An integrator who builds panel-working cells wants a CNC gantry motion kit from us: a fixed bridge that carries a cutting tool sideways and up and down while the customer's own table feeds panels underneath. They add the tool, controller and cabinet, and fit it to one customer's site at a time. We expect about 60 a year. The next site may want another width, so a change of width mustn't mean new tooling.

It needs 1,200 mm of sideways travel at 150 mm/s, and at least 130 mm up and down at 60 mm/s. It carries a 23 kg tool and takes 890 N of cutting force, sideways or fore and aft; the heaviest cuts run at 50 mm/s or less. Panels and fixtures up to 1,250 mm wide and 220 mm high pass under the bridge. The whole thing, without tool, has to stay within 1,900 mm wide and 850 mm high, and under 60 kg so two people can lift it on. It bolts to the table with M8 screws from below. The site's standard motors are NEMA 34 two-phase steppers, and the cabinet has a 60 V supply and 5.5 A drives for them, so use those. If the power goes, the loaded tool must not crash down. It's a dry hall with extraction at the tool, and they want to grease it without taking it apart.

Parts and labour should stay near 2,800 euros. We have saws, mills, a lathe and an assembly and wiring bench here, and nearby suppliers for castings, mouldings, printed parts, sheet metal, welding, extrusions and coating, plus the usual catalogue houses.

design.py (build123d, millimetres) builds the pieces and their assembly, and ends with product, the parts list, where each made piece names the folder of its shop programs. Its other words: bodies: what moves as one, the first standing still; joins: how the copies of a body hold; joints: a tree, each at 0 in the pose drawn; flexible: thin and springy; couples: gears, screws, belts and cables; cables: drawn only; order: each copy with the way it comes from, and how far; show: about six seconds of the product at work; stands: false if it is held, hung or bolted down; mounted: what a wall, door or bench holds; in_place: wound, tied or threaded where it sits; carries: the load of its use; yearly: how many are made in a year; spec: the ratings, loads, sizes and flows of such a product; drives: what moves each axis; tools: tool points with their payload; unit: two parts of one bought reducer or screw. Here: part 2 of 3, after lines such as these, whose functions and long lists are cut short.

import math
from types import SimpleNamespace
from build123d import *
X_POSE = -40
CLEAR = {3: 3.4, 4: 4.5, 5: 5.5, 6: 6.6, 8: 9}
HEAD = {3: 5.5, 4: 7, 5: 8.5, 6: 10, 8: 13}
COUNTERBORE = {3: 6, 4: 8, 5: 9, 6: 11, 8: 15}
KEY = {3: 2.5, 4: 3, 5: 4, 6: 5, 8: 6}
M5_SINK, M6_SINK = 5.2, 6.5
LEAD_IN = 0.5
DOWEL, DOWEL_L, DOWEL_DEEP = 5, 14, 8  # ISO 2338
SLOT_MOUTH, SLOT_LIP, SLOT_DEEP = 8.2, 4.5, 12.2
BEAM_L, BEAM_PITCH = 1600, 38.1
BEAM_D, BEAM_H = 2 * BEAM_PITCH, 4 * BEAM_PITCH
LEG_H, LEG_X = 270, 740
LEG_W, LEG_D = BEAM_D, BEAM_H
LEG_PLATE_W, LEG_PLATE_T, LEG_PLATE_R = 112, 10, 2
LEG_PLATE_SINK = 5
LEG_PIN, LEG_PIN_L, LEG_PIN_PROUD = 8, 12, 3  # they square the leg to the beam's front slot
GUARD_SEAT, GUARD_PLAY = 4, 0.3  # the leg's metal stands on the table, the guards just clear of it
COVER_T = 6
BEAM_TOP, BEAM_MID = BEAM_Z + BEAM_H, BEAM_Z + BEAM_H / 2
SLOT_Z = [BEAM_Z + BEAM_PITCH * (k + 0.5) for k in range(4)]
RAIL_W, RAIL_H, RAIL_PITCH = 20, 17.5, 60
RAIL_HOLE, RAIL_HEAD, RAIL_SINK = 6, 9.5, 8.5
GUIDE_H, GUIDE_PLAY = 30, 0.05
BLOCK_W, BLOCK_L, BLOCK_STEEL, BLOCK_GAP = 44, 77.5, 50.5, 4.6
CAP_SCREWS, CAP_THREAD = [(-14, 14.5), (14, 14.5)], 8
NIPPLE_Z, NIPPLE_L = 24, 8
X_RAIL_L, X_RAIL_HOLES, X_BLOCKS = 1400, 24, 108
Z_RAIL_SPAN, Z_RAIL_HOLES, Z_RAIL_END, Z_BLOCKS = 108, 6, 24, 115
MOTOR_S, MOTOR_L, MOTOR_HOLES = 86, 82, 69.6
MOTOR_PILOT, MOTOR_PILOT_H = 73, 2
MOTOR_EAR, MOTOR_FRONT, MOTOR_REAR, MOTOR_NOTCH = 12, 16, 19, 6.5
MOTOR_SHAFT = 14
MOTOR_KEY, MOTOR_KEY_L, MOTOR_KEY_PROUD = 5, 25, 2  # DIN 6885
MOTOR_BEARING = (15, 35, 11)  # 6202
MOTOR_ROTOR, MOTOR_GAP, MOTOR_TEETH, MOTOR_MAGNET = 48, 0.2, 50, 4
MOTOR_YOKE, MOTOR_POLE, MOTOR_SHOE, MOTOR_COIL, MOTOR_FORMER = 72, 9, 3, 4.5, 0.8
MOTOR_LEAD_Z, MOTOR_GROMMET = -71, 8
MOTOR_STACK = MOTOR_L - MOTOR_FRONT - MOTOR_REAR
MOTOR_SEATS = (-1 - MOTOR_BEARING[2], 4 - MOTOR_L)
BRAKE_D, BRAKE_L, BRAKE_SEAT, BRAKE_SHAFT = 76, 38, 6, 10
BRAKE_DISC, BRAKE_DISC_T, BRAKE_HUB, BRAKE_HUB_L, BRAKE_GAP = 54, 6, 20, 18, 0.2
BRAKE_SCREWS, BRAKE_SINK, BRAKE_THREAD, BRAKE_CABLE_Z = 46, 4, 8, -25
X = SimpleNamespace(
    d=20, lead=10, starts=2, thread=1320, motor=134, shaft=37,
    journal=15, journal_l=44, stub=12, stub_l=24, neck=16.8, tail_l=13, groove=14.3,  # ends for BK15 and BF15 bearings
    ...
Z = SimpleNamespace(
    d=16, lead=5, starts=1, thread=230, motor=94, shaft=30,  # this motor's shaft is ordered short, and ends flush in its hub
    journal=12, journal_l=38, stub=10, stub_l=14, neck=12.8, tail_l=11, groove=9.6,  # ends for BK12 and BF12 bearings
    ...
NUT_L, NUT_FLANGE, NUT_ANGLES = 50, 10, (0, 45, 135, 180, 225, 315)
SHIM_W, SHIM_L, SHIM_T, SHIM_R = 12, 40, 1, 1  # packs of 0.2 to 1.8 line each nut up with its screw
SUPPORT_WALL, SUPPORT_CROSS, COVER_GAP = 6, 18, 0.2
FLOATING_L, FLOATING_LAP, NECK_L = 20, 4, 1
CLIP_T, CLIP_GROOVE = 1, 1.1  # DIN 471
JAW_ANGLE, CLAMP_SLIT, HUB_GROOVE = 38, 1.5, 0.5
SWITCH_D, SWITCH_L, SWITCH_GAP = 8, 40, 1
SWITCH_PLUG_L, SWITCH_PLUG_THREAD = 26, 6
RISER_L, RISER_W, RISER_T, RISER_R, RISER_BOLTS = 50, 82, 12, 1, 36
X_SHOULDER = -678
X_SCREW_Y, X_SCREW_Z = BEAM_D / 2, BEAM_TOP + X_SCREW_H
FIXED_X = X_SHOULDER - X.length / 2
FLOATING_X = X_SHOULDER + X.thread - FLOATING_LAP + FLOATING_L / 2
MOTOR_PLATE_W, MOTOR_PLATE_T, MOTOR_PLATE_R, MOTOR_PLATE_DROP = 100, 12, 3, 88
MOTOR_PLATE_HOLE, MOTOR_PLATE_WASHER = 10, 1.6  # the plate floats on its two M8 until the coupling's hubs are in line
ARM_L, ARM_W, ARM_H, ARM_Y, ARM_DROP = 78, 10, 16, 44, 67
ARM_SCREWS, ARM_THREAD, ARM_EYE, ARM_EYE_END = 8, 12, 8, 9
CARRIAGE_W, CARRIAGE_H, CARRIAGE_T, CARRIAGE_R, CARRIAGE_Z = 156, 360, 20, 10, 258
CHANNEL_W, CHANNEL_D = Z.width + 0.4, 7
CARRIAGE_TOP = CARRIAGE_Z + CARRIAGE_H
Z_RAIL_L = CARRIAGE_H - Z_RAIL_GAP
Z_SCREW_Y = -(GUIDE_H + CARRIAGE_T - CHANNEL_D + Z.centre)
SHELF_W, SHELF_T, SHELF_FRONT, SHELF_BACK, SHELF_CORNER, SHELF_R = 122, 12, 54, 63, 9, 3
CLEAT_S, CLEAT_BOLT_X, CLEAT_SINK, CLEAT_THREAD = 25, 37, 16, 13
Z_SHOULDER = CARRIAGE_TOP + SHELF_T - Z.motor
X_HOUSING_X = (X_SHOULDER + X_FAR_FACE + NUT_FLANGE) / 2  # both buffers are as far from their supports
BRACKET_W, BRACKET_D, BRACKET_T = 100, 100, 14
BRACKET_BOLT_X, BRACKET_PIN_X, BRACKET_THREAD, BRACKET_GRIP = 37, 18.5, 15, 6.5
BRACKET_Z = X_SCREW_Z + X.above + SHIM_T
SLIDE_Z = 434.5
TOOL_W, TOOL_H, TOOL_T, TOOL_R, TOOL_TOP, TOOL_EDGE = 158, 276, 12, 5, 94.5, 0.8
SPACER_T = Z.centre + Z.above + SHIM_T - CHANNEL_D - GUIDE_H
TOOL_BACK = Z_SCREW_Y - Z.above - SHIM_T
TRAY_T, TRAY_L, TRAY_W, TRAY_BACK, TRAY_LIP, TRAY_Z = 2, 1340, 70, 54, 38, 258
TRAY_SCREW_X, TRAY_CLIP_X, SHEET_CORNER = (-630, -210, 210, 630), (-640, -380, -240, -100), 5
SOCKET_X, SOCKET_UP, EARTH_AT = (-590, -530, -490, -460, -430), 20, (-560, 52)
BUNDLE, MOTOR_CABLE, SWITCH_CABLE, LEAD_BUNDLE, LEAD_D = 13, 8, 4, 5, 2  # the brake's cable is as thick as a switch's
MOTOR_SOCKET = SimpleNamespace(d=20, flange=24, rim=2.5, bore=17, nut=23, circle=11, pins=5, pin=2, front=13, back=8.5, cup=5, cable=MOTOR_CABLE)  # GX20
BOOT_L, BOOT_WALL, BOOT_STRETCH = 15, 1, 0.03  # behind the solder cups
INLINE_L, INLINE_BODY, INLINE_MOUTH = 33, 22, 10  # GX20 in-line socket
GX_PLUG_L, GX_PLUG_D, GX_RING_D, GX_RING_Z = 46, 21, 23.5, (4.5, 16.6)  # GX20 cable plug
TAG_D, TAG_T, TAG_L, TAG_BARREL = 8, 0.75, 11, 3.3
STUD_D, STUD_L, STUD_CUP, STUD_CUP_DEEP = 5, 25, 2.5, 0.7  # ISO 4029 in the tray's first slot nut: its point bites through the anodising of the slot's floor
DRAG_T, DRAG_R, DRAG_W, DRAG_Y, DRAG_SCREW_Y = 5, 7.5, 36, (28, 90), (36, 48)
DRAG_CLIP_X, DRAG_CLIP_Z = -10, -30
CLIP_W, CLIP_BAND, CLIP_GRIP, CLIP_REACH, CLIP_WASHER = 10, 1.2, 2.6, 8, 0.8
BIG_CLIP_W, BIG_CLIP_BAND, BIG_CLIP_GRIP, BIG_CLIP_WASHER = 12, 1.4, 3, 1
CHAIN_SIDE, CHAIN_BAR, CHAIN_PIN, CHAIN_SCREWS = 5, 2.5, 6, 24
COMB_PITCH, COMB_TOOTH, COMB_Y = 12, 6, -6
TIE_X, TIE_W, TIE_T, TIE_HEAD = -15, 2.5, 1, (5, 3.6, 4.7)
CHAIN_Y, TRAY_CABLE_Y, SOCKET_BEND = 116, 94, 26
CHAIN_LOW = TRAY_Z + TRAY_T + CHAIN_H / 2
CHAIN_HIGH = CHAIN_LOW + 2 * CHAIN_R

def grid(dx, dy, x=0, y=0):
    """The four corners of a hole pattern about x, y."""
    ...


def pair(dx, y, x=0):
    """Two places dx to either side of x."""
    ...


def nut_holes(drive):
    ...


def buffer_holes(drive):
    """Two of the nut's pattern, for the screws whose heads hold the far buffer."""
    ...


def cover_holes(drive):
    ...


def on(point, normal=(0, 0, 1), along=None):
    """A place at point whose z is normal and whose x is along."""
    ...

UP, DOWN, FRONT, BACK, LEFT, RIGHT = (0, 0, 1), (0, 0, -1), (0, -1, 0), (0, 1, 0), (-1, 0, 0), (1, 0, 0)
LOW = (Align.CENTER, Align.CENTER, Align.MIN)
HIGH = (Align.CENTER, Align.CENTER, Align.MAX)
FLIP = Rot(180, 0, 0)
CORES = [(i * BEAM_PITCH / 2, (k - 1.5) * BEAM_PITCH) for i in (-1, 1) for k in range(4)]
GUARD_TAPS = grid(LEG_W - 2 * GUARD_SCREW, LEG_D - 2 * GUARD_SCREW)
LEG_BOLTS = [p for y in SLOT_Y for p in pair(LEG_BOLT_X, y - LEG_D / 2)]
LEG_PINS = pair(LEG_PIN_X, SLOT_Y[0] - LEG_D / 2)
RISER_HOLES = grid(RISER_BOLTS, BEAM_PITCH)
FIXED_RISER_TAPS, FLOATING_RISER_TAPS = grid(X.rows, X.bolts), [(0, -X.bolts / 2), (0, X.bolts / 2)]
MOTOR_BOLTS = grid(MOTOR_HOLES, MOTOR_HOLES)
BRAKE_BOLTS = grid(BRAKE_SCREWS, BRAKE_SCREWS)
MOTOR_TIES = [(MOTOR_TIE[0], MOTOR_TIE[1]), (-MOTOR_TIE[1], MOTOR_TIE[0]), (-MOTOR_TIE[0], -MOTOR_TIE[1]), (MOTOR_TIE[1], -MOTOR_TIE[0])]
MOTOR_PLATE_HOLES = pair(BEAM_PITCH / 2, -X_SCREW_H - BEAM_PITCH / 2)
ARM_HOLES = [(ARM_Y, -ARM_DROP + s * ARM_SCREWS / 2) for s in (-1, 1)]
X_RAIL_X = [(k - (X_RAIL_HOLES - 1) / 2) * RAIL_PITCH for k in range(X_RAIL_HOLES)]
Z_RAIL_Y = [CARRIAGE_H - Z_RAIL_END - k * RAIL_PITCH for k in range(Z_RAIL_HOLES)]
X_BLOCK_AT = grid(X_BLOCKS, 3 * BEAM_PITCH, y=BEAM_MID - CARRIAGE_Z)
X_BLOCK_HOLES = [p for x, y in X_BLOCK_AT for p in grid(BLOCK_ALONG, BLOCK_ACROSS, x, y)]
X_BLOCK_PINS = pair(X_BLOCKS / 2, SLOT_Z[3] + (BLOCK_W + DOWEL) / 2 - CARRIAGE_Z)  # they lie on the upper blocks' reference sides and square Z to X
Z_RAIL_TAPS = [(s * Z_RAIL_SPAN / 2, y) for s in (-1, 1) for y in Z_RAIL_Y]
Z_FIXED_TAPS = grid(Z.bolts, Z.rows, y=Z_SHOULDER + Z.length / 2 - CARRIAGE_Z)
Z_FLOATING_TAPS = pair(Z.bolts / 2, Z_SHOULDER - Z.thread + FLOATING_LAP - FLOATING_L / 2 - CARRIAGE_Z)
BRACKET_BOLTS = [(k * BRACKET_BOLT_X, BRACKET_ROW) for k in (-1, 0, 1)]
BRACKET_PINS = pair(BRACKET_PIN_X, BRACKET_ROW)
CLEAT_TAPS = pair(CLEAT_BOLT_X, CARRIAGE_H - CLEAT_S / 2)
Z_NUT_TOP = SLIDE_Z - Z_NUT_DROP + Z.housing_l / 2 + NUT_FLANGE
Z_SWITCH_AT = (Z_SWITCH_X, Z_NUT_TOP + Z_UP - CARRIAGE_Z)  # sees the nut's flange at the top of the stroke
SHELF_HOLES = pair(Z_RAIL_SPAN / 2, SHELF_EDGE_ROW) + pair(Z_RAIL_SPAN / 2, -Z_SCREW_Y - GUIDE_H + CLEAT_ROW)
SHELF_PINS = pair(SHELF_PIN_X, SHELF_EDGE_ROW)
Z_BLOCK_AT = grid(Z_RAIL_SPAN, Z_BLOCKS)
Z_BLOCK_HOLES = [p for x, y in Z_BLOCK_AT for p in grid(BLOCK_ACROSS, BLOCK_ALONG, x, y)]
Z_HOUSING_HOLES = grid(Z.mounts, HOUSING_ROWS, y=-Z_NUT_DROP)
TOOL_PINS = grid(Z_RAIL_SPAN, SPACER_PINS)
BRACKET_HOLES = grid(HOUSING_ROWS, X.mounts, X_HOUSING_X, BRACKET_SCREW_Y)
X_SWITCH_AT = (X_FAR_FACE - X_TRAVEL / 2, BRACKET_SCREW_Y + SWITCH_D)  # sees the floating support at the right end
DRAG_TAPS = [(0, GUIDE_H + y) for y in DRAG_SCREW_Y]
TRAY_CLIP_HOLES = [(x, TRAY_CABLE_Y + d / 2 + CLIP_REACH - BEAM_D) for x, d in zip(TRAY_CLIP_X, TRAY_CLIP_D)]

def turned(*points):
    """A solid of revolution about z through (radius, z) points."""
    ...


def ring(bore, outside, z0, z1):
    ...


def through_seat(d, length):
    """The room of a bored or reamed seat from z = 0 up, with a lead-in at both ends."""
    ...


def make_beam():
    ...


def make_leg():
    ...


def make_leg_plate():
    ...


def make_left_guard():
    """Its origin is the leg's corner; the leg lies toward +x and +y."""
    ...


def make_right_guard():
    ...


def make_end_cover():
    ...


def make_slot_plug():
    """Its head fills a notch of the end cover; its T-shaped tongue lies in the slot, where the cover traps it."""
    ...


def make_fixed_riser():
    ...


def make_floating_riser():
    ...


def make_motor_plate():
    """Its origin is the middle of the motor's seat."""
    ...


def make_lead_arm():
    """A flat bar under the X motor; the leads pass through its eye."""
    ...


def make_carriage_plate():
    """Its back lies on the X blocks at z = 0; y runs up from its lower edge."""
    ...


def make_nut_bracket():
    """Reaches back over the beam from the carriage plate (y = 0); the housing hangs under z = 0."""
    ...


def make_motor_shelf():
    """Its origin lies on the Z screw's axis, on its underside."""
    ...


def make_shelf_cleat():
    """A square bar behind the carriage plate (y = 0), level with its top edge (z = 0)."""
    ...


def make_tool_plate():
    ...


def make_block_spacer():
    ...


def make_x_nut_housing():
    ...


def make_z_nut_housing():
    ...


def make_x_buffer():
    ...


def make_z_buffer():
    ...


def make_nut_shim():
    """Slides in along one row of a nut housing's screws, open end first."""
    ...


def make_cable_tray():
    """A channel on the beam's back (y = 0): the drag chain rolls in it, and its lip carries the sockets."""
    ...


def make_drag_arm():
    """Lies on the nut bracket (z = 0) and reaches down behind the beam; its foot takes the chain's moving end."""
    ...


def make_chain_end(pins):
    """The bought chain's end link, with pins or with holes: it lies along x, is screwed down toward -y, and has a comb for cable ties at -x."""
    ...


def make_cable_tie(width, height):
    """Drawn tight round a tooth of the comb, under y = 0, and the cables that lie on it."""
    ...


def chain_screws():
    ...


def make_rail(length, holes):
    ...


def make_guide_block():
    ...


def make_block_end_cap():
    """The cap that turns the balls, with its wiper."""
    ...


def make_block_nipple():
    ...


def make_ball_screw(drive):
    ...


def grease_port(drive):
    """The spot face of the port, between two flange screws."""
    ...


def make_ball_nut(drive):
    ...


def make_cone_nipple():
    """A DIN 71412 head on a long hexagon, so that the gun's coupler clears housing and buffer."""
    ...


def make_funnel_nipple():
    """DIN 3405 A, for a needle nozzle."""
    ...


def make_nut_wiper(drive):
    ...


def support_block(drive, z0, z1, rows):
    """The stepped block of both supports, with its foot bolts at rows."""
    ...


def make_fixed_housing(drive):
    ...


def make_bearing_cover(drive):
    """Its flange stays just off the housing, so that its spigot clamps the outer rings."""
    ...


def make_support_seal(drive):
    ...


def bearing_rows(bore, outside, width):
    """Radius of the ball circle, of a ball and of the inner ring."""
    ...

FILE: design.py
def make_outer_ring(bore, outside, width):
    """An outer ring with its balls and two shields."""
    circle, ball, inner = bearing_rows(bore, outside, width)
    land = 2 * circle - inner
    with BuildPart() as outer:  # ring, balls and shields as one solid
        add(turned((inner + 0.05, 0.5), (land, 0.5), (land, 0), (outside / 2, 0), (outside / 2, width), (land, width), (land, width - 0.5),
                   (inner + 0.05, width - 0.5), (inner + 0.05, width - 1.2), (land, width - 1.2), (land, 1.2), (inner + 0.05, 1.2)))
        with Locations((0, 0, width / 2)):
            with PolarLocations(circle, 10):
                Sphere(ball)
    return outer.part


def make_inner_ring(bore, outside, width):
    circle, ball, inner = bearing_rows(bore, outside, width)
    with BuildPart() as race:
        add(ring(bore, 2 * inner, 0, width))
        with Locations((0, 0, width / 2)):
            Torus(circle, ball + 0.05, mode=Mode.SUBTRACT)
    return race.part


def make_bearing_pair(drive, make_ring):
    """The outer or the inner rings of the matched pair of angular contact bearings."""
    with BuildPart() as rings:
        with Locations(*[(0, 0, -SUPPORT_WALL - k * drive.bearing[2]) for k in (1, 2)]):
            add(make_ring(*drive.bearing))
    return rings.part


def locknut_z(drive):
    return LEAD_IN + drive.locknut_l - drive.journal_l


def make_locknut(drive):
    with BuildPart() as nut:
        with BuildSketch():
            Rectangle(drive.locknut, drive.locknut, rotation=45)
            Circle(drive.journal / 2 + 6, mode=Mode.INTERSECT)
            Circle(drive.journal / 2, mode=Mode.SUBTRACT)
        extrude(amount=-drive.locknut_l)
        with Locations(on((0, 0, -drive.locknut_l / 2), BACK)):
            Cylinder(2, drive.locknut, align=LOW, mode=Mode.SUBTRACT)
    return nut.part


def make_floating_housing(drive):
    with BuildPart() as housing:
        add(support_block(drive, 0, FLOATING_L, [FLOATING_L / 2]))
        add(through_seat(drive.tail[1], FLOATING_L), mode=Mode.SUBTRACT)
        with Locations(on((0, drive.height - drive.centre, FLOATING_L / 2), BACK)):  # grease plug
            Hole(2.5, 1)
    return housing.part


def make_circlip(drive):
    (back, lug, gap), inner = drive.clip, drive.groove / 2
    with BuildPart() as clip:
        with BuildSketch():
            with Locations((0, 0.2 * back)):
                Circle(inner + 0.8 * back)
            with Locations((0, -0.6 * inner)):
                Rectangle(gap + 2 * lug, inner + lug, align=(Align.CENTER, Align.MAX))
            Circle(inner + lug, mode=Mode.INTERSECT)
            Circle(inner, mode=Mode.SUBTRACT)
            Rectangle(gap, inner + 2 * lug, align=(Align.CENTER, Align.MAX), mode=Mode.SUBTRACT)
            with Locations(*pair((gap + lug) / 2, -inner - lug / 3)):
                Circle(0.75, mode=Mode.SUBTRACT)
        extrude(amount=CLIP_T)
    return clip.part


def sectors(r0, r1, count, angle, start):
    with BuildSketch() as fan:
        with PolarLocations(0, count, start):
            Polygon((0, 0), *[Vector(2 * r1, 0).rotate(Axis.Z, s * angle / 2) for s in (-1, 1)], align=None)
        Circle(r1, mode=Mode.INTERSECT)
        Circle(r0, mode=Mode.SUBTRACT)
    return fan.sketch


def clamp_seat(drive):
    """Where the clamp screw's head bears, in its hub."""
    return on((drive.clamp_r, drive.clamp + 1, drive.hub / 3), BACK)


def make_coupling_hub(drive, bore, keyed):
    """A slit clamp hub from z = 0, with three jaws."""
    with BuildPart() as hub:
        Cylinder(drive.coupling / 2, drive.hub, align=LOW)
        chamfer(hub.edges().group_by(Axis.Z)[0], 0.8)
        with BuildSketch(Plane.XY.offset(drive.hub)):
            add(sectors(drive.jaw_bore / 2, drive.coupling / 2, 3, JAW_ANGLE, 30 if keyed else 90))
        extrude(amount=drive.coupling_l - 2 * drive.hub - 1)
        add(through_seat(bore, drive.hub), mode=Mode.SUBTRACT)
        if keyed:
            Box(bore / 2 + MOTOR_KEY_PROUD + 0.3, MOTOR_KEY, drive.hub, align=(Align.MAX, Align.CENTER, Align.MIN), mode=Mode.SUBTRACT)
        Box(drive.coupling, CLAMP_SLIT, drive.hub * 0.7, align=(Align.MIN, Align.CENTER, Align.MIN), mode=Mode.SUBTRACT)
        with Locations((0, 0, drive.hub * 0.7)):
            Box(drive.coupling, drive.coupling, 1, align=(Align.MIN, Align.CENTER, Align.MIN), mode=Mode.SUBTRACT)
            add(ring(drive.coupling - 2 * HUB_GROOVE, drive.coupling + 1, 0, 1), mode=Mode.SUBTRACT)  # the slit runs on round the hub as a groove
        with Locations(clamp_seat(drive)):
            Cylinder(HEAD[drive.clamp] / 2 + 0.2, drive.coupling, align=LOW, mode=Mode.SUBTRACT)
            Cylinder(CLEAR[drive.clamp] / 2, drive.clamp + 1, align=HIGH, mode=Mode.SUBTRACT)
            Hole(drive.clamp / 2)
    return hub.part


def make_coupling_spider(drive):
    with BuildPart() as spider:
        with BuildSketch():
            Circle(drive.coupling / 2 - 0.3)
            Circle(drive.spider_bore / 2, mode=Mode.SUBTRACT)
            add(sectors(drive.jaw_bore / 2, drive.coupling / 2, 6, JAW_ANGLE, 30), mode=Mode.SUBTRACT)
        extrude(amount=drive.coupling_l / 2 - drive.hub - 1, both=True)
    return spider.part


# ================================================================ Bought: stepper motor. Its flange lies on z = 0, the leads leave at -y.
def motor_outline():
    with BuildSketch() as outline:
        Rectangle(MOTOR_S, MOTOR_S)
        with Locations(*grid(MOTOR_S, MOTOR_S)):
            RectangleRounded(MOTOR_S - MOTOR_HOLES + 2 * MOTOR_NOTCH, MOTOR_S - MOTOR_HOLES + 2 * MOTOR_NOTCH, MOTOR_NOTCH, mode=Mode.SUBTRACT)
        fillet(outline.vertices().filter_by(lambda v: max(abs(v.X), abs(v.Y)) > MOTOR_S / 2 - 0.01), 3)
        with Locations(*MOTOR_TIES):
            Circle(2.1, mode=Mode.SUBTRACT)
    return outline.sketch


def make_motor_front_cap():
    with BuildPart() as cap:
        with BuildSketch():
            RectangleRounded(MOTOR_S, MOTOR_S, 5)
            with Locations(*MOTOR_BOLTS):
                Circle(3.25, mode=Mode.SUBTRACT)
        extrude(amount=-MOTOR_EAR)
        with BuildSketch(Plane.XY.offset(-MOTOR_EAR)):
            add(motor_outline())
        extrude(amount=MOTOR_EAR - MOTOR_FRONT)
        add(turned((0, 0), (MOTOR_PILOT / 2, 0), (MOTOR_PILOT / 2, MOTOR_PILOT_H - 0.3), (MOTOR_PILOT / 2 - 0.3, MOTOR_PILOT_H), (0, MOTOR_PILOT_H)))
        add(ring(MOTOR_BEARING[1] + 8, MOTOR_YOKE + 4, -MOTOR_FRONT, -7), mode=Mode.SUBTRACT)  # room for the coils
        with Locations(on((0, 0, -MOTOR_FRONT), DOWN)):
            Hole(MOTOR_BEARING[1] / 2 + 4, MOTOR_FRONT + MOTOR_SEATS[0])
            CounterBoreHole(MOTOR_BEARING[0] / 2 + 4, MOTOR_BEARING[1] / 2, MOTOR_FRONT - 1)
        with Locations(*[(x, y, -MOTOR_FRONT) for x, y in MOTOR_TIES]):
            Cylinder(2, 10, align=LOW, mode=Mode.SUBTRACT)
    return cap.part


def make_motor_rear_cap(braked=False):
    with BuildPart() as cap:
        with BuildSketch(Plane.XY.offset(-MOTOR_L)):
            add(motor_outline())
        extrude(amount=MOTOR_REAR)
        chamfer(cap.faces().sort_by(Axis.Z)[0].outer_wire().edges(), 1)
        add(ring(MOTOR_BEARING[1] + 8, MOTOR_YOKE + 4, 4 - MOTOR_L, MOTOR_REAR - MOTOR_L), mode=Mode.SUBTRACT)
        with Locations((0, 0, MOTOR_REAR - MOTOR_L)):
            CounterBoreHole(MOTOR_BEARING[1] / 2, MOTOR_BEARING[1] / 2 + 4, 4, MOTOR_REAR - 3)
        with Locations(*[(x, y, -MOTOR_L) for x, y in MOTOR_TIES]):
            Cylinder(HEAD[4] / 2 + 0.2, 4, align=LOW, mode=Mode.SUBTRACT)
        with Locations(on((0, -MOTOR_S / 2, MOTOR_LEAD_Z), FRONT)):
            Hole(MOTOR_GROMMET / 2 + 1, 8)
        if braked:  # a seat for the brake, with a way out for the shaft
            with Locations((0, 0, -MOTOR_L)):
                Cylinder(BRAKE_D / 2, BRAKE_SEAT, align=HIGH)
                Hole(BRAKE_SHAFT / 2 + 1)
            with Locations(*[on((x, y, -MOTOR_L - BRAKE_SEAT), DOWN) for x, y in BRAKE_BOLTS]):
                Hole(2, BRAKE_THREAD)
    return cap.part


def make_motor_stator():
    """Eight poles with five teeth each."""
    bore = MOTOR_ROTOR / 2 + MOTOR_GAP
    with BuildPart() as stator:
        with BuildSketch(Plane.XY.offset(-MOTOR_FRONT)):
            add(motor_outline())
            Circle(MOTOR_YOKE / 2, mode=Mode.SUBTRACT)
            add(sectors(bore, bore + MOTOR_SHOE, 8, 34, 0))
            with PolarLocations(bore + 1, 8):
                Rectangle(MOTOR_YOKE / 2 - bore, MOTOR_POLE, align=(Align.MIN, Align.CENTER))
            with Locations(*[Rot(0, 0, 45 * pole + (k - 1.5) * 360 / MOTOR_TEETH) * Pos(bore, 0) for pole in range(8) for k in range(4)]):
                Rectangle(1.8, 1.6, mode=Mode.SUBTRACT)
        extrude(amount=-MOTOR_STACK)
    return stator.part


def round_poles(inner, outer):
    """A sleeve on each pole, from inner to outer off the iron."""
    with BuildPart() as sleeves:
        for pole in range(8):
            with BuildSketch(Plane(Rot(0, 0, 45 * pole) * on((MOTOR_ROTOR / 2 + MOTOR_SHOE + 0.6, 0, -MOTOR_FRONT - MOTOR_STACK / 2), RIGHT))):
                RectangleRounded(MOTOR_POLE + 2 * outer, MOTOR_STACK + 2 * outer, outer)
                if inner:
                    RectangleRounded(MOTOR_POLE + 2 * inner, MOTOR_STACK + 2 * inner, inner, mode=Mode.SUBTRACT)
                else:
                    Rectangle(MOTOR_POLE, MOTOR_STACK, mode=Mode.SUBTRACT)
        extrude(amount=6)
    return sleeves.part


def make_motor_coils():
    return round_poles(MOTOR_FORMER, MOTOR_FORMER + MOTOR_COIL)


def make_motor_former():
    with BuildPart() as former:
        add(round_poles(0, MOTOR_FORMER))
        for z in (-MOTOR_FRONT, -MOTOR_FRONT - MOTOR_STACK - MOTOR_FORMER):
            add(ring(MOTOR_YOKE - 1.5, MOTOR_YOKE + 3, z, z + MOTOR_FORMER))
            with Locations((0, 0, z)):
                with PolarLocations(MOTOR_YOKE / 2 - 2.5, 8):
                    Box(2.5, MOTOR_POLE, MOTOR_FORMER, align=(Align.MIN, Align.CENTER, Align.MIN))
        with Locations(*[Rot(0, 0, a) * Pos(MOTOR_YOKE / 2 + 0.4, 0, -MOTOR_FRONT - MOTOR_STACK) for a in (247.5, 292.5)]):  # posts of the board
            Cylinder(1, 11, align=HIGH)
    return former.part


def make_motor_board():
    """Joins the eight coils into two phases and takes the four leads."""
    with BuildPart() as board:
        with BuildSketch(Plane.XY.offset(-MOTOR_FRONT - MOTOR_STACK - 11)):
            add(sectors(MOTOR_ROTOR / 2, MOTOR_YOKE / 2 + 1.6, 1, 60, 270))
        extrude(amount=-1.6)
    return board.part


def make_motor_grommet():
    return turned((MOTOR_GROMMET / 2 - 0.5, -4), (MOTOR_GROMMET / 2 + 1, -4), (MOTOR_GROMMET / 2 + 1, 0), (MOTOR_GROMMET / 2 + 2.5, 0), (MOTOR_GROMMET / 2 + 2, 2), (MOTOR_GROMMET / 2 - 0.5, 2))


def make_motor_shaft(end, braked=False):
    seat, r = MOTOR_BEARING[0] / 2, MOTOR_SHAFT / 2
    rear = MOTOR_SEATS[1] + MOTOR_BEARING[2]
    with BuildPart() as shaft:
        add(turned((0, MOTOR_SEATS[1]), (seat, MOTOR_SEATS[1]), (seat, rear), (seat + 1.5, rear), (seat + 1.5, MOTOR_SEATS[0]), (seat, MOTOR_SEATS[0]), (seat, 0), (r, 0), (r, end - 0.8), (r - 0.8, end), (0, end)))
        with BuildSketch(Plane.YZ.offset(MOTOR_KEY - MOTOR_KEY_PROUD - r)):  # the key, as fitted
            with Locations((0, end - 1 - MOTOR_KEY_L / 2)):
                SlotOverall(MOTOR_KEY_L, MOTOR_KEY, rotation=90)
        extrude(amount=-MOTOR_KEY)
        if braked:
            with Locations((0, 0, MOTOR_SEATS[1])):
                Cylinder(BRAKE_SHAFT / 2, MOTOR_SEATS[1] + MOTOR_L + BRAKE_SEAT + BRAKE_HUB_L, align=HIGH)
    return shaft.part


def make_motor_rotor():
    """Two toothed halves, half a tooth apart."""
    half = (MOTOR_STACK - MOTOR_MAGNET) / 2
    with BuildPart() as rotor:
        for k in (0, 1):
            with BuildSketch(Plane.XY.offset(-MOTOR_FRONT - k * (half + MOTOR_MAGNET))):
                Circle(MOTOR_ROTOR / 2)
                Circle(MOTOR_BEARING[0] / 2 + 1.5, mode=Mode.SUBTRACT)
                with PolarLocations(MOTOR_ROTOR / 2, MOTOR_TEETH, k * 180 / MOTOR_TEETH):
                    Rectangle(2, 1.6, mode=Mode.SUBTRACT)
        extrude(amount=-half)
    return rotor.part


def make_motor_magnet():
    middle = -MOTOR_FRONT - MOTOR_STACK / 2
    return ring(MOTOR_BEARING[0] + 3, MOTOR_ROTOR - 4, middle - MOTOR_MAGNET / 2, middle + MOTOR_MAGNET / 2)


def make_brake_body():
    """Coil, springs and armature as one solid, drawn open. It stands on the motor's seat at z = 0 and runs toward -z."""
    disc, hub, rim = BRAKE_DISC / 2 + 1, BRAKE_HUB / 2 + 1, BRAKE_D / 2
    step, floor = -BRAKE_DISC_T - 2 * BRAKE_GAP, -BRAKE_HUB_L - 2
    with BuildPart() as body:
        add(turned((disc, 0), (rim, 0), (rim, -BRAKE_L), (0, -BRAKE_L), (0, floor), (hub, floor), (hub, step), (disc, step)))
        with Locations(*[on((x, y, -BRAKE_L), DOWN) for x, y in BRAKE_BOLTS]):
            CounterBoreHole(CLEAR[4] / 2, COUNTERBORE[4] / 2, BRAKE_SINK)
        with Locations(BRAKE_CABLE_OUT):
            Hole(SWITCH_CABLE / 2, 6)
    return body.part


def make_brake_rotor():
    """Friction disc and hub as one solid."""
    bore, disc, hub, step = BRAKE_SHAFT / 2, BRAKE_DISC / 2, BRAKE_HUB / 2, -BRAKE_GAP - BRAKE_DISC_T
    return turned((bore, -BRAKE_GAP), (disc, -BRAKE_GAP), (disc, step), (hub, step), (hub, -BRAKE_HUB_L), (bore, -BRAKE_HUB_L))


# ================================================================ Bought: fasteners and fittings
def socket_screw(d, length, head, key, deep):
    """A shank under z = 0 and a head through (radius, z) points, with its hexagon."""
    with BuildPart() as screw:
        add(turned((0, -length), (d / 2 - 0.5, -length), (d / 2, 0.5 - length), *head, (0, head[-1][1])))
        with BuildSketch(Plane.XY.offset(head[-1][1])):
            RegularPolygon(key / 2, 6, major_radius=False)
        extrude(amount=-deep, mode=Mode.SUBTRACT)
    return screw.part


def make_cap_screw(d, length):
    r = HEAD[d] / 2
    return socket_screw(d, length, [(d / 2, 0), (r, 0), (r, 0.9 * d), (r - 0.1 * d, d)], KEY[d], 0.55 * d)


def make_button_screw():
    return socket_screw(8, 20, [(4, 0), (7, 0), (7, 0.7), (6.3, 1.8), (5, 3.2), (3.1, 4.4)], 5, 2.6)


def make_countersunk_screw(d, length):
    return socket_screw(d, length, [(d / 2, -0.62 * d), (1.12 * d, 0)], KEY[d] - 0.5, 0.45 * d)


def make_set_screw(d, length):
    return socket_screw(d, length, [(d / 2, 0)], d / 2, 2)


def make_earth_stud():
    """A set screw with a cup point, whose rim lies on z = 0."""
    r, cup = STUD_D / 2, STUD_CUP / 2
    with BuildPart() as stud:
        add(turned((0, STUD_CUP_DEEP), (cup, 0), (r, r - cup), (r, STUD_L), (0, STUD_L)))
        with BuildSketch(Plane.XY.offset(STUD_L)):
            RegularPolygon(r / 2, 6, major_radius=False)
        extrude(amount=-r, mode=Mode.SUBTRACT)
    return stud.part


def make_dowel(d, length):
    return turned((0, 0), (d / 2 - 0.5, 0), (d / 2, 0.5), (d / 2, length - 0.5), (d / 2 - 0.5, length), (0, length))


def make_hex_nut(d, flats, height):
    with BuildPart() as nut:
        with BuildSketch():
            RegularPolygon(flats / 2, 6, major_radius=False)
            Circle(d / 2, mode=Mode.SUBTRACT)
        extrude(amount=height)
    return nut.part


def make_lock_nut(d, flats, height):
    """A nut with a nylon insert."""
    with BuildPart() as nut:
        add(make_hex_nut(d, flats, 0.8 * d))
        add(ring(d, flats - 0.4, 0.8 * d, height))
    return nut.part


def make_slot_nut(d):
    """Its shoulders bear on the slot's lips at z = 0; a sprung ball keeps it in place."""
    half = [(3.9, 1.2), (3.9, 0), (6.75, 0), (6.75, -4), (4.35, -6.4)]
    with BuildPart() as nut:
        with BuildSketch(Plane.YZ.offset(-8)):
            Polygon(*reversed(half), *[(-u, v) for u, v in half], align=None)
        extrude(amount=22)
        with Locations((11.6, 0, SLOT_LIP - SLOT_DEEP + 1.75)):
            Sphere(1.75)
        Hole(d / 2)
    return nut.part


def make_lead_grommet():
    r, half = ARM_EYE / 2, ARM_W / 2
    side = [(r, half), (r + 1.5, half), (r + 1.2, half + 1.2), (r - 1, half + 1.2)]
    return turned(*side, *[(u, -v) for u, v in reversed(side)])


def make_home_switch():
    """Its sensing face lies on z = 0; its tail is an M8 connector."""
    return make_dowel(SWITCH_D, SWITCH_L)


def make_switch_plug():
    """The moulded end of an M8 cordset, on the switch's tail at z = 0."""
    r, cable, end = SWITCH_D / 2, SWITCH_CABLE / 2, SWITCH_PLUG_L
    return turned((0, 0), (r, 0), (r, -SWITCH_PLUG_THREAD), (r + 1, -SWITCH_PLUG_THREAD), (r + 1, 4), (r + 0.5, 4), (r + 0.5, end - 10), (cable + 1, end), (cable, end), (cable, end - 6), (0, end - 6))


def make_p_clip(d, width=CLIP_W, t=CLIP_BAND, grip=CLIP_GRIP, hole=4.4):
    """The cable runs along y over the origin; the screw goes in along z, on the +x side."""
    r, bend = d / 2 + t / 2, 1 + t / 2
    middle, upper, end = r + t / 2, grip - t / 2, d / 2 + CLIP_REACH + width / 2
    fall = math.asin((middle - upper - bend) / (r + bend))
    knee, angle = (r + bend) * math.cos(fall), math.degrees(fall)
    with BuildPart() as band:
        with BuildLine(Plane.XZ) as path:
            Line((end, t / 2), (0, t / 2))
            CenterArc((0, middle), r, -90, -270 - angle)
            CenterArc((knee, upper + bend), bend, 180 - angle, 90 + angle)
            Line((knee, upper), (end, upper))
        with BuildSketch(Plane(origin=(end, 0, t / 2), x_dir=BACK, z_dir=LEFT)):
            Rectangle(width, t)
        sweep(path=path.line)
        with Locations((d / 2 + CLIP_REACH, 0)):
            Hole(hole / 2)
        fillet(band.edges().filter_by(Axis.Z).group_by(Axis.X)[-1], 0.4 * width)
    return band.part


def socket_pins(socket):
    """The key lies between the first pin and the last."""
    angles = [math.radians(90 + (k + 0.5) * 360 / socket.pins) for k in range(socket.pins)]
    return [(socket.circle / 2 * math.cos(a), socket.circle / 2 * math.sin(a)) for a in angles]


def make_socket_shell(socket):
    """The panel's back lies on z = 0; the plug comes from +z."""
    r, bore, rim = socket.d / 2, socket.bore / 2, socket.flange / 2
    with BuildPart() as shell:
        add(turned((bore, -socket.back), (r, -socket.back), (r, -socket.rim), (rim, -socket.rim), (rim, 0), (r, 0), (r, socket.front - 0.4), (r - 0.4, socket.front), (bore, socket.front)))
        with Locations((0, bore, 0)):  # slot for the plug's key
            Box(2.2, 1.2, socket.front, align=LOW, mode=Mode.SUBTRACT)
    return shell.part


def make_socket_insert(socket):
    with BuildPart() as insert:
        with BuildSketch(Plane.XY.offset(-socket.back)):
            Circle(socket.bore / 2 - 0.03)
            with Locations(*socket_pins(socket)):
                Circle(socket.pin / 2 + 0.03, mode=Mode.SUBTRACT)
        extrude(amount=socket.back + 1)
    return insert.part


def make_socket_pins(socket):
    with BuildPart() as pins:
        with BuildSketch(Plane.XY.offset(-socket.back - socket.cup)):
            with Locations(*socket_pins(socket)):
                Circle(socket.pin / 2)
        extrude(amount=socket.cup + socket.back + socket.front - 2)
        chamfer(pins.faces().group_by(Axis.Z)[-1].edges(), 0.2 * socket.pin)
        with BuildSketch(Plane.XY.offset(-socket.back - socket.cup)):  # solder cups
            with Locations(*socket_pins(socket)):
                Circle(0.32 * socket.pin)
        extrude(amount=socket.cup - 0.5, mode=Mode.SUBTRACT)
    return pins.part


def make_socket_nut(socket):
    with BuildPart() as nut:
        with BuildSketch(Plane.XY.offset(TRAY_T)):
            RegularPolygon(socket.nut / 2, 6, major_radius=False)
            Circle(socket.d / 2 + 0.04, mode=Mode.SUBTRACT)
        extrude(amount=2)
    return nut.part


def make_socket_boot(socket):
    """Stretched over the shell's back, it shuts in the solder cups."""
    r, neck, end = socket.d / 2 * (1 - BOOT_STRETCH), socket.cable / 2, -socket.back - socket.cup - BOOT_L
    inside = [(r, -socket.rim), (r, end + 10), (neck, end + 3), (neck, end)]
    return turned(*inside, *[(u + BOOT_WALL, v) for u, v in reversed(inside)])


def cable_clamp(r, end, way):
    """The outline of a GX20 backshell from its body of radius r to its cable's end; way is the direction of the cable."""
    mouth = INLINE_MOUTH / 2
    return [(r, end - 11 * way), (mouth + 2, end - 8 * way), (mouth + 2, end), (mouth, end), (mouth, end - 8 * way), (0, end - 8 * way)]


def make_inline_socket():
    """Its thread starts at z = 0, and the plug comes from +z."""
    s = MOTOR_SOCKET
    return turned((0, 1), (s.bore / 2, 1), (s.bore / 2, s.front), (s.d / 2, s.front), *cable_clamp(s.d / 2, -INLINE_L, -1))  # without its key and pins


def make_cable_plug():
    """As it stands on the in-line socket."""
    s, (low, high), r = MOTOR_SOCKET, GX_RING_Z, GX_RING_D / 2
    sleeve = s.bore / 2 - 0.15
    front = [(0, 1), (sleeve, 1), (sleeve, s.front), (s.d / 2, s.front), (s.d / 2, low), (r, low), (r, high), (GX_PLUG_D / 2, high)]
    return turned(*front, *cable_clamp(GX_PLUG_D / 2, GX_PLUG_L, 1))  # body, ring and contacts as one solid


def make_earth_tag():
    """A ring terminal on z = 0; the wire leaves along +x."""
    r = TAG_BARREL / 2
    with BuildPart() as tag:
        with BuildSketch():
            Circle(TAG_D / 2)
            Rectangle(TAG_L - 4, TAG_BARREL - 0.5, align=(Align.MIN, Align.CENTER))
            Circle(2.15, mode=Mode.SUBTRACT)
        extrude(amount=TAG_T)
        with Locations(on((TAG_L, 0, r), RIGHT)):
            add(ring(LEAD_D, TAG_BARREL, -5, 0))
    return tag.part


# ================================================================ Places
def spots(place, points, z=0, turn=Location()):
    """The places of a hole pattern of the piece that stands at place."""
    return [place * Pos(x, y, z) * turn for x, y in points]


def copies(shape, places):
    return [place * shape for place in places]


def coupling_z(drive):
    """The coupling's face toward the support."""
    return -drive.journal_l - drive.standoff


def hubs(drive):
    """Screw hub and motor hub."""
    return Pos(0, 0, coupling_z(drive)) * Rot(0, 180, 0), Pos(0, 0, coupling_z(drive) - drive.coupling_l)


def buffers(drive, nut):
    """On the nut's flange and on the housing's far end."""
    return [nut * Pos(0, 0, z) for z in (-drive.buffer_t, NUT_FLANGE + drive.housing_l)]


def shims(drive, nut):
    return [nut * on((x, drive.above, z), BACK, LEFT) for x, z in pair(drive.mounts / 2, NUT_FLANGE + drive.housing_l / 2)]


def ties(tooth):
    """On one tooth of both combs, counted from the middle one toward the back."""
    return [end * on((TIE_X, COMB_Y, s * tooth * COMB_PITCH), RIGHT, DOWN) for end, s in zip(CHAIN_ENDS, (-1, 1))]


LEGS = [Pos(s * LEG_X, LEG_D / 2, 0) for s in (-1, 1)]
LEG_PLATES = [leg * Pos(0, 0, LEG_H) for leg in LEGS]
COVERS = [on((x, X_SCREW_Y, BEAM_MID), RIGHT) for x in (-BEAM_L / 2 - COVER_T, BEAM_L / 2)]
RISERS = [Pos(x, X_SCREW_Y, BEAM_TOP) for x in (FIXED_X, FLOATING_X)]
X_RAILS = [on((0, 0, z), FRONT) for z in (SLOT_Z[0], SLOT_Z[3])]
X_AXIS = on((X_SHOULDER, X_SCREW_Y, X_SCREW_Z), RIGHT)
Z_AXIS = on((X_POSE, Z_SCREW_Y, Z_SHOULDER), DOWN)
MOTORS = [X_AXIS * Pos(0, 0, -X.motor), Z_AXIS * Pos(0, 0, -Z.motor)]
X_NUT = X_AXIS * Pos(0, 0, X_POSE + X_HOUSING_X - X.housing_l / 2 - NUT_FLANGE - X_SHOULDER)
Z_NUT = Z_AXIS * Pos(0, 0, Z_SHOULDER - Z_NUT_TOP)
CARRIAGE = on((X_POSE, -GUIDE_H, CARRIAGE_Z), FRONT)
BRACKET = Pos(X_POSE, -GUIDE_H, BRACKET_Z)
CLEAT = Pos(X_POSE, -GUIDE_H, CARRIAGE_TOP)
SHELF = Pos(X_POSE, Z_SCREW_Y, CARRIAGE_TOP)
SLIDE = on((X_POSE, TOOL_BACK, SLIDE_Z), FRONT)
BLOCKS = [CARRIAGE * Pos(x, y, -GUIDE_H) * Rot(0, 0, 0 if x > 0 else 180) for x, y in X_BLOCK_AT]
BLOCKS += [SLIDE * Pos(x, y, -SPACER_T - GUIDE_H) * Rot(0, 0, 90 if y > 0 else -90) for x, y in Z_BLOCK_AT]
TRAY = Pos(0, BEAM_D, TRAY_Z)
DRAG_ARM = Pos(X_POSE, 0, BRACKET_Z + BRACKET_T)
SOCKETS = [TRAY * on((x, TRAY_W - TRAY_T, SOCKET_UP), BACK) for x in SOCKET_X]
TRAY_SEATS = [on((x, BEAM_D + TRAY_T, SLOT_Z[0]), BACK) for x in TRAY_SCREW_X]
EARTH = TRAY * on((*EARTH_AT, TRAY_T), UP, FRONT)
CHAIN_ENDS = [on((0, CHAIN_Y, CHAIN_LOW), FRONT), on((X_POSE, CHAIN_Y, CHAIN_HIGH), BACK)]
TRAY_CLIPS = [TRAY * on((x, y, TRAY_T), UP, BACK) for x, y in TRAY_CLIP_HOLES]
DRAG_CLIP = DRAG_ARM * on((DRAG_CLIP_X, DRAG_Y[1], DRAG_CLIP_Z), BACK)
PLUG_CLIP = CLEAT * on((0, CLEAT_S, -CLEAT_S / 2), BACK)
INLINE = PLUG_CLIP * on((-MOTOR_SOCKET.d / 2 - CLIP_REACH, INLINE_BODY / 2, MOTOR_SOCKET.d / 2 + BIG_CLIP_BAND), BACK)
X_SWITCH = BRACKET * Pos(*X_SWITCH_AT, X.height - X.centre - X.above - SHIM_T + SWITCH_GAP)
Z_SWITCH = CARRIAGE * Pos(*Z_SWITCH_AT, CARRIAGE_T - CHANNEL_D + Z.centre - Z.flats / 2 - SWITCH_GAP) * FLIP
MOTOR_CABLE_OUT = on((0, -MOTOR_S / 2, MOTOR_LEAD_Z), FRONT)
BRAKE = MOTORS[1] * Pos(0, 0, -MOTOR_L - BRAKE_SEAT)
BRAKE_CABLE_OUT = on((0, -BRAKE_D / 2, BRAKE_CABLE_Z), FRONT)
LEAD_EYE = MOTORS[0] * on((ARM_Y, -ARM_DROP, ARM_EYE_END - ARM_L), RIGHT)

if __name__ == "__main__":
    m3x10, m3x20, m4x12, m4x16, m4x70 = (make_cap_screw(d, length) for d, length in ((3, 10), (3, 20), (4, 12), (4, 16), (4, 70)))
    m5x12, m5x16, m5x20, m5x22, m5x35 = (make_cap_screw(5, length) for length in (12, 16, 20, 22, 35))
    m6x12, m6x16, m6x20, m6x22, m6x25, m6x40 = (make_cap_screw(6, length) for length in (12, 16, 20, 22, 25, 40))
    button, dowel, m4_nut, m5_washer = make_button_screw(), make_dowel(DOWEL, DOWEL_L), make_lock_nut(4, 7, 5), ring(5.3, 10, 0, 1)
    block, end_cap, nipple = make_guide_block(), make_block_end_cap(), make_block_nipple()
    x_blocks, z_blocks = BLOCKS[:4], BLOCKS[4:]
    cap_screws = [on((s * BLOCK_L / 2, y, z), (s, 0, 0)) for s in (1, -1) for y, z in CAP_SCREWS]
    drives = ((X, X_AXIS), (Z, Z_AXIS))
    corners = [leg * Pos(x, y) * Rot(0, 0, 0 if y < 0 else 180) for leg in LEGS for x, y in grid(LEG_W, LEG_D)]
    assembly = Compound(children=[
        # Frame
        Pos(0, X_SCREW_Y, BEAM_MID) * make_beam(),  # Beam-1
        *copies(make_leg(), LEGS),  # Leg
        *copies(make_leg_plate(), LEG_PLATES),  # Leg plate
        *copies(make_left_guard(), [corners[k] for k in (0, 3, 4, 7)]),  # Left guard
        *copies(make_right_guard(), [corners[k] for k in (1, 2, 5, 6)]),  # Right guard
        *copies(make_countersunk_screw(4, 16), [p for leg in LEGS for p in spots(leg, GUARD_TAPS, GUARD_PLAY, FLIP)]),  # Guard screw
        *copies(button, [p for plate in LEG_PLATES for p in spots(plate, CORES, LEG_PLATE_T - LEG_PLATE_SINK)]),  # Leg screw
        *copies(make_dowel(LEG_PIN, LEG_PIN_L), [p for plate in LEG_PLATES for p in spots(plate, LEG_PINS, LEG_PLATE_T + LEG_PIN_PROUD - LEG_PIN_L)]),  # Leg dowel
        *copies(make_cap_screw(8, 22), [p for plate in LEG_PLATES for p in spots(plate, LEG_BOLTS, -2, FLIP)]),  # Beam screw
        *copies(ring(8.1, 12.7, 0, 2), [p for plate in LEG_PLATES for p in spots(plate, LEG_BOLTS, 0, FLIP)]),  # Beam lock washer
        *copies(make_slot_nut(8), [p for plate, turn in zip(LEG_PLATES, (FLIP, Rot(0, 180, 0))) for p in spots(plate, LEG_BOLTS, LEG_PLATE_T + SLOT_LIP, turn)]),  # Slot nut M8
        *copies(make_end_cover(), COVERS),  # End cover
        *copies(make_slot_plug(), [on((s * BEAM_L / 2, 0, z), (s, 0, 0), (0, 0, -s)) for s in (-1, 1) for z in SLOT_Z]),  # Slot plug
        *copies(button, spots(COVERS[0], [p for p in CORES if p[1] < BEAM_PITCH], 0, FLIP) + spots(COVERS[1], CORES, COVER_T)),  # Cover screw
        # X guides
        *copies(make_rail(X_RAIL_L, X_RAIL_X), X_RAILS),  # X rail
        *copies(m5x20, [rail * Pos(x, 0, RAIL_H - RAIL_SINK) for rail in X_RAILS for x in X_RAIL_X]),  # X rail screw
        *copies(make_slot_nut(5), [rail * Pos(x, 0, -SLOT_LIP) for rail in X_RAILS for x in X_RAIL_X] + [on((x, BEAM_D - SLOT_LIP, SLOT_Z[0]), BACK) for x in TRAY_SCREW_X]),  # Slot nut M5
        *copies(block, x_blocks),  # X guide block
        *copies(end_cap, [b * Rot(0, 0, a) for b in x_blocks for a in (0, 180)]),  # X block end cap
        *copies(m3x20, [b * p for b in x_blocks for p in cap_screws]),  # X end cap screw
        *copies(nipple, [b * on((BLOCK_L / 2, 0, NIPPLE_Z), RIGHT) for b in x_blocks]),  # X block nipple
        # X drive mounts
        RISERS[0] * make_fixed_riser(),  # Fixed riser-1
        RISERS[1] * make_floating_riser(),  # Floating riser-1
        *copies(m6x16, [p for pad in RISERS for p in spots(pad, RISER_HOLES, RISER_T - M6_SINK)]),  # Riser screw
        *copies(make_slot_nut(6), [p for pad in RISERS for p in spots(pad, RISER_HOLES, -SLOT_LIP)]),  # Slot nut M6
        *copies(m6x40, [p for pad, taps in zip(RISERS, (FIXED_RISER_TAPS, FLOATING_RISER_TAPS)) for p in spots(pad, taps, RISER_T + X.shoulder - X.sink)]),  # X support screw
        MOTORS[0] * make_motor_plate(),  # Motor plate-1

        *copies(ring(8.4, 16, 0, MOTOR_PLATE_WASHER), spots(MOTORS[0], MOTOR_PLATE_HOLES, 0, FLIP)),  # Motor plate washer
        *copies(make_cap_screw(8, 30), spots(MOTORS[0], MOTOR_PLATE_HOLES, -MOTOR_PLATE_WASHER, FLIP)),  # Motor plate screw, thread lock
        MOTORS[0] * Pos(ARM_Y, -ARM_DROP) * make_lead_arm(),  # Lead arm-1
        *copies(m4x16, spots(MOTORS[0], ARM_HOLES, MOTOR_PLATE_T - COVER_T)),  # Lead arm screw
        LEAD_EYE * make_lead_grommet(),  # Lead grommet-1
        # X screw
        X_AXIS * make_ball_screw(X),  # X ball screw-1
        X_NUT * make_ball_nut(X),  # X ball nut-1
        *copies(make_nut_wiper(X), [X_NUT, X_NUT * Pos(0, 0, NUT_L - 3)]),  # X nut wiper
        X_NUT * grease_port(X) * make_cone_nipple(),  # X nut nipple-1
        X_NUT * Pos(0, 0, NUT_FLANGE) * make_x_nut_housing(),  # X nut housing-1
        *copies(m6x20, spots(X_NUT, nut_holes(X), 0, FLIP)),  # X nut screw, thread lock
        *copies(m6x12, spots(X_NUT, buffer_holes(X), NUT_FLANGE + X.housing_l)),  # X buffer screw, thread lock
        *copies(make_x_buffer(), buffers(X, X_NUT)),  # X buffer
        *copies(make_nut_shim(), shims(X, X_NUT) + shims(Z, Z_NUT)),  # Nut shim
        X_AXIS * make_fixed_housing(X),  # X fixed housing-1
        X_AXIS * make_bearing_cover(X),  # X bearing cover-1
        X_AXIS * make_bearing_pair(X, make_outer_ring),  # X thrust bearing outer-1
        X_AXIS * make_bearing_pair(X, make_inner_ring),  # X thrust bearing inner-1
        *copies(make_support_seal(X), [X_AXIS * Pos(0, 0, -1) * FLIP, X_AXIS * Pos(0, 0, 1 - X.length - X.cover)]),  # X support seal
        X_AXIS * ring(X.journal, X.collar, -SUPPORT_WALL, 0),  # X shoulder collar-1
        X_AXIS * ring(X.journal, X.collar, locknut_z(X), -SUPPORT_WALL - 2 * X.bearing[2]),  # X nut collar-1
        X_AXIS * Pos(0, 0, locknut_z(X)) * make_locknut(X),  # X locknut-1
        X_AXIS * Pos(0, 0, X.thread - FLOATING_LAP) * make_floating_housing(X),  # X floating housing-1
        X_AXIS * Pos(0, 0, X.thread + NECK_L) * ring(X.ring + 0.1, X.tail[1], 0, X.tail[2]),  # X tail bearing outer-1
        X_AXIS * Pos(0, 0, X.thread + NECK_L) * ring(X.tail[0], X.ring, 0, X.tail[2]),  # X tail bearing inner-1
        X_AXIS * Pos(0, 0, X.thread + NECK_L + X.tail[2]) * make_circlip(X),  # X circlip-1
        X_AXIS * hubs(X)[0] * make_coupling_hub(X, X.stub, False),  # X screw hub-1
        X_AXIS * hubs(X)[1] * make_coupling_hub(X, MOTOR_SHAFT, True),  # X motor hub-1
        X_AXIS * Pos(0, 0, coupling_z(X) - X.coupling_l / 2) * make_coupling_spider(X),  # X spider-1
        *copies(make_cap_screw(X.clamp, X.clamp_l), [X_AXIS * hub * clamp_seat(X) for hub in hubs(X)]),  # X clamp screw, thread lock
        # Z screw
        Z_AXIS * make_ball_screw(Z),  # Z ball screw-1
        Z_NUT * make_ball_nut(Z),  # Z ball nut-1
        *copies(make_nut_wiper(Z), [Z_NUT, Z_NUT * Pos(0, 0, NUT_L - 3)]),  # Z nut wiper
        Z_NUT * grease_port(Z) * make_funnel_nipple(),  # Z nut nipple-1
        Z_NUT * Pos(0, 0, NUT_FLANGE) * make_z_nut_housing(),  # Z nut housing-1
        *copies(m5x20, spots(Z_NUT, nut_holes(Z), 0, FLIP)),  # Z nut screw, thread lock
        *copies(m5x12, spots(Z_NUT, buffer_holes(Z), NUT_FLANGE + Z.housing_l)),  # Z buffer screw, thread lock
        *copies(make_z_buffer(), buffers(Z, Z_NUT)),  # Z buffer
        Z_AXIS * make_fixed_housing(Z),  # Z fixed housing-1
        Z_AXIS * make_bearing_cover(Z),  # Z bearing cover-1
        Z_AXIS * make_bearing_pair(Z, make_outer_ring),  # Z thrust bearing outer-1
        Z_AXIS * make_bearing_pair(Z, make_inner_ring),  # Z thrust bearing inner-1
        *copies(make_support_seal(Z), [Z_AXIS * Pos(0, 0, -1) * FLIP, Z_AXIS * Pos(0, 0, 1 - Z.length - Z.cover)]),  # Z support seal
        Z_AXIS * ring(Z.journal, Z.collar, -SUPPORT_WALL, 0),  # Z shoulder collar-1
        Z_AXIS * ring(Z.journal, Z.collar, locknut_z(Z), -SUPPORT_WALL - 2 * Z.bearing[2]),  # Z nut collar-1
        Z_AXIS * Pos(0, 0, locknut_z(Z)) * make_locknut(Z),  # Z locknut-1
        Z_AXIS * Pos(0, 0, Z.thread - FLOATING_LAP) * make_floating_housing(Z),  # Z floating housing-1
        Z_AXIS * Pos(0, 0, Z.thread + NECK_L) * ring(Z.ring + 0.1, Z.tail[1], 0, Z.tail[2]),  # Z tail bearing outer-1
        Z_AXIS * Pos(0, 0, Z.thread + NECK_L) * ring(Z.tail[0], Z.ring, 0, Z.tail[2]),  # Z tail bearing inner-1
        Z_AXIS * Pos(0, 0, Z.thread + NECK_L + Z.tail[2]) * make_circlip(Z),  # Z circlip-1
        Z_AXIS * hubs(Z)[0] * make_coupling_hub(Z, Z.stub, False),  # Z screw hub-1
        Z_AXIS * hubs(Z)[1] * make_coupling_hub(Z, MOTOR_SHAFT, True),  # Z motor hub-1
        Z_AXIS * Pos(0, 0, coupling_z(Z) - Z.coupling_l / 2) * make_coupling_spider(Z),  # Z spider-1
        *copies(make_cap_screw(Z.clamp, Z.clamp_l), [Z_AXIS * hub * clamp_seat(Z) for hub in hubs(Z)]),  # Z clamp screw, thread lock
        *copies(m3x10, [p for d, axis in drives for p in spots(axis, cover_holes(d), 3 - d.length - d.cover, FLIP)]),  # Bearing cover screw
        *copies(make_set_screw(4, 5), [axis * on((0, d.journal / 2 + 5, locknut_z(d) - d.locknut_l / 2), BACK) for d, axis in drives]),  # Locknut set screw
        # Motors
        *copies(make_motor_front_cap(), MOTORS),  # Motor front cap
        *copies(make_motor_stator(), MOTORS),  # Motor stator
        MOTORS[0] * make_motor_rear_cap(),  # X motor rear cap-1
        MOTORS[1] * make_motor_rear_cap(True),  # Z motor rear cap-1
        *copies(make_motor_former(), MOTORS),  # Motor coil former
        *copies(make_motor_coils(), MOTORS),  # Motor coils
        *copies(make_motor_board(), MOTORS),  # Motor lead board
        *copies(make_motor_grommet(), [m * MOTOR_CABLE_OUT for m in MOTORS]),  # Motor grommet
        MOTORS[0] * make_motor_shaft(X.shaft),  # X motor shaft-1
        MOTORS[1] * make_motor_shaft(Z.shaft, True),  # Z motor shaft-1
        *copies(make_motor_rotor(), MOTORS),  # Motor rotor
        *copies(make_motor_magnet(), MOTORS),  # Motor magnet
        *copies(make_outer_ring(*MOTOR_BEARING), [m * Pos(0, 0, z) for m in MOTORS for z in MOTOR_SEATS]),  # Motor bearing outer
        *copies(make_inner_ring(*MOTOR_BEARING), [m * Pos(0, 0, z) for m in MOTORS for z in MOTOR_SEATS]),  # Motor bearing inner
        *copies(ring(MOTOR_BEARING[1] - 7, MOTOR_BEARING[1] - 0.4, -1, 0), [m * Pos(0, 0, MOTOR_SEATS[1]) for m in MOTORS]),  # Motor wave washer
        *copies(m4x70, [p for m in MOTORS for p in spots(m, MOTOR_TIES, 4 - MOTOR_L, FLIP)]),  # Motor tie screw
        *copies(m5x35, spots(MOTORS[0], MOTOR_BOLTS, MOTOR_PLATE_T)),  # X motor screw
        *copies(m5_washer, spots(MOTORS[0], MOTOR_BOLTS, -MOTOR_EAR, FLIP)),  # X motor washer
        *copies(make_lock_nut(5, 8, 6.2), spots(MOTORS[0], MOTOR_BOLTS, -MOTOR_EAR - 1, FLIP)),  # X motor nut
        *copies(ring(6.4, 12, 0, 1.6), spots(MOTORS[1], MOTOR_BOLTS, -MOTOR_EAR, FLIP)),  # Z motor washer
        *copies(m6x22, spots(MOTORS[1], MOTOR_BOLTS, -MOTOR_EAR - 1.6, FLIP)),  # Z motor screw, thread lock
        BRAKE * make_brake_body(),  # Z brake body-1
        BRAKE * make_brake_rotor(),  # Z brake rotor-1
        *copies(make_cap_screw(4, 40), spots(BRAKE, BRAKE_BOLTS, BRAKE_SINK - BRAKE_L, FLIP)),  # Z brake screw, thread lock
        # Carriage
        CARRIAGE * make_carriage_plate(),  # Carriage plate-1
        *copies(m5x20, spots(CARRIAGE, X_BLOCK_HOLES, CARRIAGE_T - M5_SINK)),  # Carriage screw
        *copies(dowel, spots(CARRIAGE, X_BLOCK_PINS, -DOWEL_L / 2)),  # Block dowel
        BRACKET * make_nut_bracket(),  # Nut bracket-1
        *copies(m6x20, spots(CARRIAGE, BRACKET_BOLTS, BRACKET_GRIP)),  # Bracket screw, thread lock
        *copies(dowel, spots(CARRIAGE, BRACKET_PINS, -DOWEL_L / 2)),  # Bracket dowel
        *copies(m6x20, spots(BRACKET, BRACKET_HOLES, BRACKET_T - M6_SINK)),  # X housing screw, thread lock
        CLEAT * make_shelf_cleat(),  # Shelf cleat-1
        *copies(m6x20, spots(CARRIAGE, CLEAT_TAPS, CLEAT_SINK - CLEAT_S, FLIP)),  # Cleat screw
        SHELF * make_motor_shelf(),  # Motor shelf-1
        *copies(m6x25, spots(SHELF, SHELF_HOLES, SHELF_T)),  # Shelf screw
        *copies(dowel, spots(SHELF, SHELF_PINS, -DOWEL_L / 2)),  # Shelf dowel
        *copies(make_rail(Z_RAIL_L, [y - Z_RAIL_L / 2 for y in Z_RAIL_Y]), spots(CARRIAGE, pair(Z_RAIL_SPAN / 2, Z_RAIL_L / 2), CARRIAGE_T, Rot(0, 0, 90))),  # Z rail
        *copies(m5x20, spots(CARRIAGE, Z_RAIL_TAPS, CARRIAGE_T + RAIL_H - RAIL_SINK)),  # Z rail screw
        *copies(m6x40, spots(CARRIAGE, Z_FIXED_TAPS + Z_FLOATING_TAPS, CARRIAGE_T - CHANNEL_D + Z.shoulder - Z.sink)),  # Z support screw
        *copies(make_home_switch(), [X_SWITCH, Z_SWITCH]),  # Home switch
        *copies(make_switch_plug(), [switch * Pos(0, 0, SWITCH_L) for switch in (X_SWITCH, Z_SWITCH)]),  # Switch plug
        *copies(make_hex_nut(SWITCH_D, 13, 4), [BRACKET * Pos(*X_SWITCH_AT, BRACKET_T), CARRIAGE * Pos(*Z_SWITCH_AT) * FLIP]),  # Switch nut
        # Z slide
        *copies(block, z_blocks),  # Z guide block
        *copies(end_cap, [b * Rot(0, 0, a) for b in z_blocks for a in (0, 180)]),  # Z block end cap
        *copies(m3x20, [b * p for b in z_blocks for p in cap_screws]),  # Z end cap screw
        *copies(nipple, [b * on((BLOCK_L / 2, 0, NIPPLE_Z), RIGHT) for b in z_blocks]),  # Z block nipple
        *copies(make_block_spacer(), spots(SLIDE, pair(Z_RAIL_SPAN / 2, 0), -SPACER_T)),  # Block spacer
        *copies(dowel, spots(SLIDE, TOOL_PINS, -DOWEL_L / 2)),  # Spacer dowel
        SLIDE * make_tool_plate(),  # Tool plate-1
        *copies(m5x22, spots(SLIDE, Z_BLOCK_HOLES, TOOL_T - M5_SINK)),  # Tool plate screw
        *copies(m5x16, spots(SLIDE, Z_HOUSING_HOLES, TOOL_T - M5_SINK)),  # Z housing screw, thread lock
        # Cable way
        TRAY * make_cable_tray(),  # Cable tray-1
        *copies(m5x12, TRAY_SEATS[1:]),  # Tray screw
        TRAY_SEATS[0] * Pos(0, 0, -TRAY_T - SLOT_DEEP) * make_earth_stud(),  # Earth stud-1
        TRAY_SEATS[0] * make_lock_nut(STUD_D, 8, 6.2),  # Earth stud nut-1
        DRAG_ARM * make_drag_arm(),  # Drag arm-1
        *copies(m5x16, spots(BRACKET, DRAG_TAPS, BRACKET_T + DRAG_T)),  # Drag arm screw, thread lock
        CHAIN_ENDS[0] * make_chain_end(False),  # Drag chain fixed end-1
        CHAIN_ENDS[1] * make_chain_end(True),  # Drag chain moving end-1
        *copies(make_cable_tie(MOTOR_CABLE, MOTOR_CABLE), ties(-1)),  # Motor cable tie
        *copies(make_cable_tie(3 * SWITCH_CABLE - 0.2, SWITCH_CABLE), ties(0)),  # Switch cable tie
        *copies(make_countersunk_screw(3, 12), [end * p for end in CHAIN_ENDS for p in chain_screws()]),  # Chain screw
        *copies(make_lock_nut(3, 5.5, 4), [end * p * Pos(0, 0, -CHAIN_BAR - t) * FLIP for end, t in zip(CHAIN_ENDS, (TRAY_T, DRAG_T)) for p in chain_screws()]),  # Chain nut
        *copies(make_p_clip(BUNDLE), [clip * Pos(-BUNDLE / 2 - CLIP_REACH, 0) for clip in (*TRAY_CLIPS[1:], DRAG_CLIP)]),  # Bundle clip
        TRAY_CLIPS[0] * Pos(-LEAD_BUNDLE / 2 - CLIP_REACH, 0) * make_p_clip(LEAD_BUNDLE),  # X lead clip-1
        *copies(ring(4.3, 9, 0, CLIP_WASHER), [clip * Pos(0, 0, CLIP_GRIP) for clip in (*TRAY_CLIPS, DRAG_CLIP)]),  # Clip washer
        *copies(m4x12, [clip * Pos(0, 0, CLIP_GRIP + CLIP_WASHER) for clip in TRAY_CLIPS]),  # Clip screw
        DRAG_CLIP * Pos(0, 0, CLIP_GRIP + CLIP_WASHER) * make_cap_screw(4, 14),  # Drag clip screw-1
        *copies(m4_nut, [clip * Pos(0, 0, -TRAY_T) * FLIP for clip in TRAY_CLIPS] + [DRAG_CLIP * Pos(0, 0, -DRAG_T) * FLIP]),  # Clip nut
        INLINE * make_inline_socket(),  # Z motor plug-1
        INLINE * make_cable_plug(),  # Z cable plug-1
        PLUG_CLIP * Pos(-MOTOR_SOCKET.d / 2 - CLIP_REACH, 0) * make_p_clip(MOTOR_SOCKET.d, BIG_CLIP_W, BIG_CLIP_BAND, BIG_CLIP_GRIP, 5.3),  # Plug clip-1
        PLUG_CLIP * Pos(0, 0, BIG_CLIP_GRIP) * m5_washer,  # Plug clip washer-1
        PLUG_CLIP * Pos(0, 0, BIG_CLIP_GRIP + BIG_CLIP_WASHER) * m5x12,  # Plug clip screw-1
        *copies(make_socket_shell(MOTOR_SOCKET), SOCKETS[:2]),  # Motor socket shell
        *copies(make_socket_insert(MOTOR_SOCKET), SOCKETS[:2]),  # Motor socket insert
        *copies(make_socket_pins(MOTOR_SOCKET), SOCKETS[:2]),  # Motor socket pins
        *copies(make_socket_nut(MOTOR_SOCKET), SOCKETS[:2]),  # Motor socket nut
        *copies(make_socket_boot(MOTOR_SOCKET), SOCKETS[:2]),  # Motor socket boot
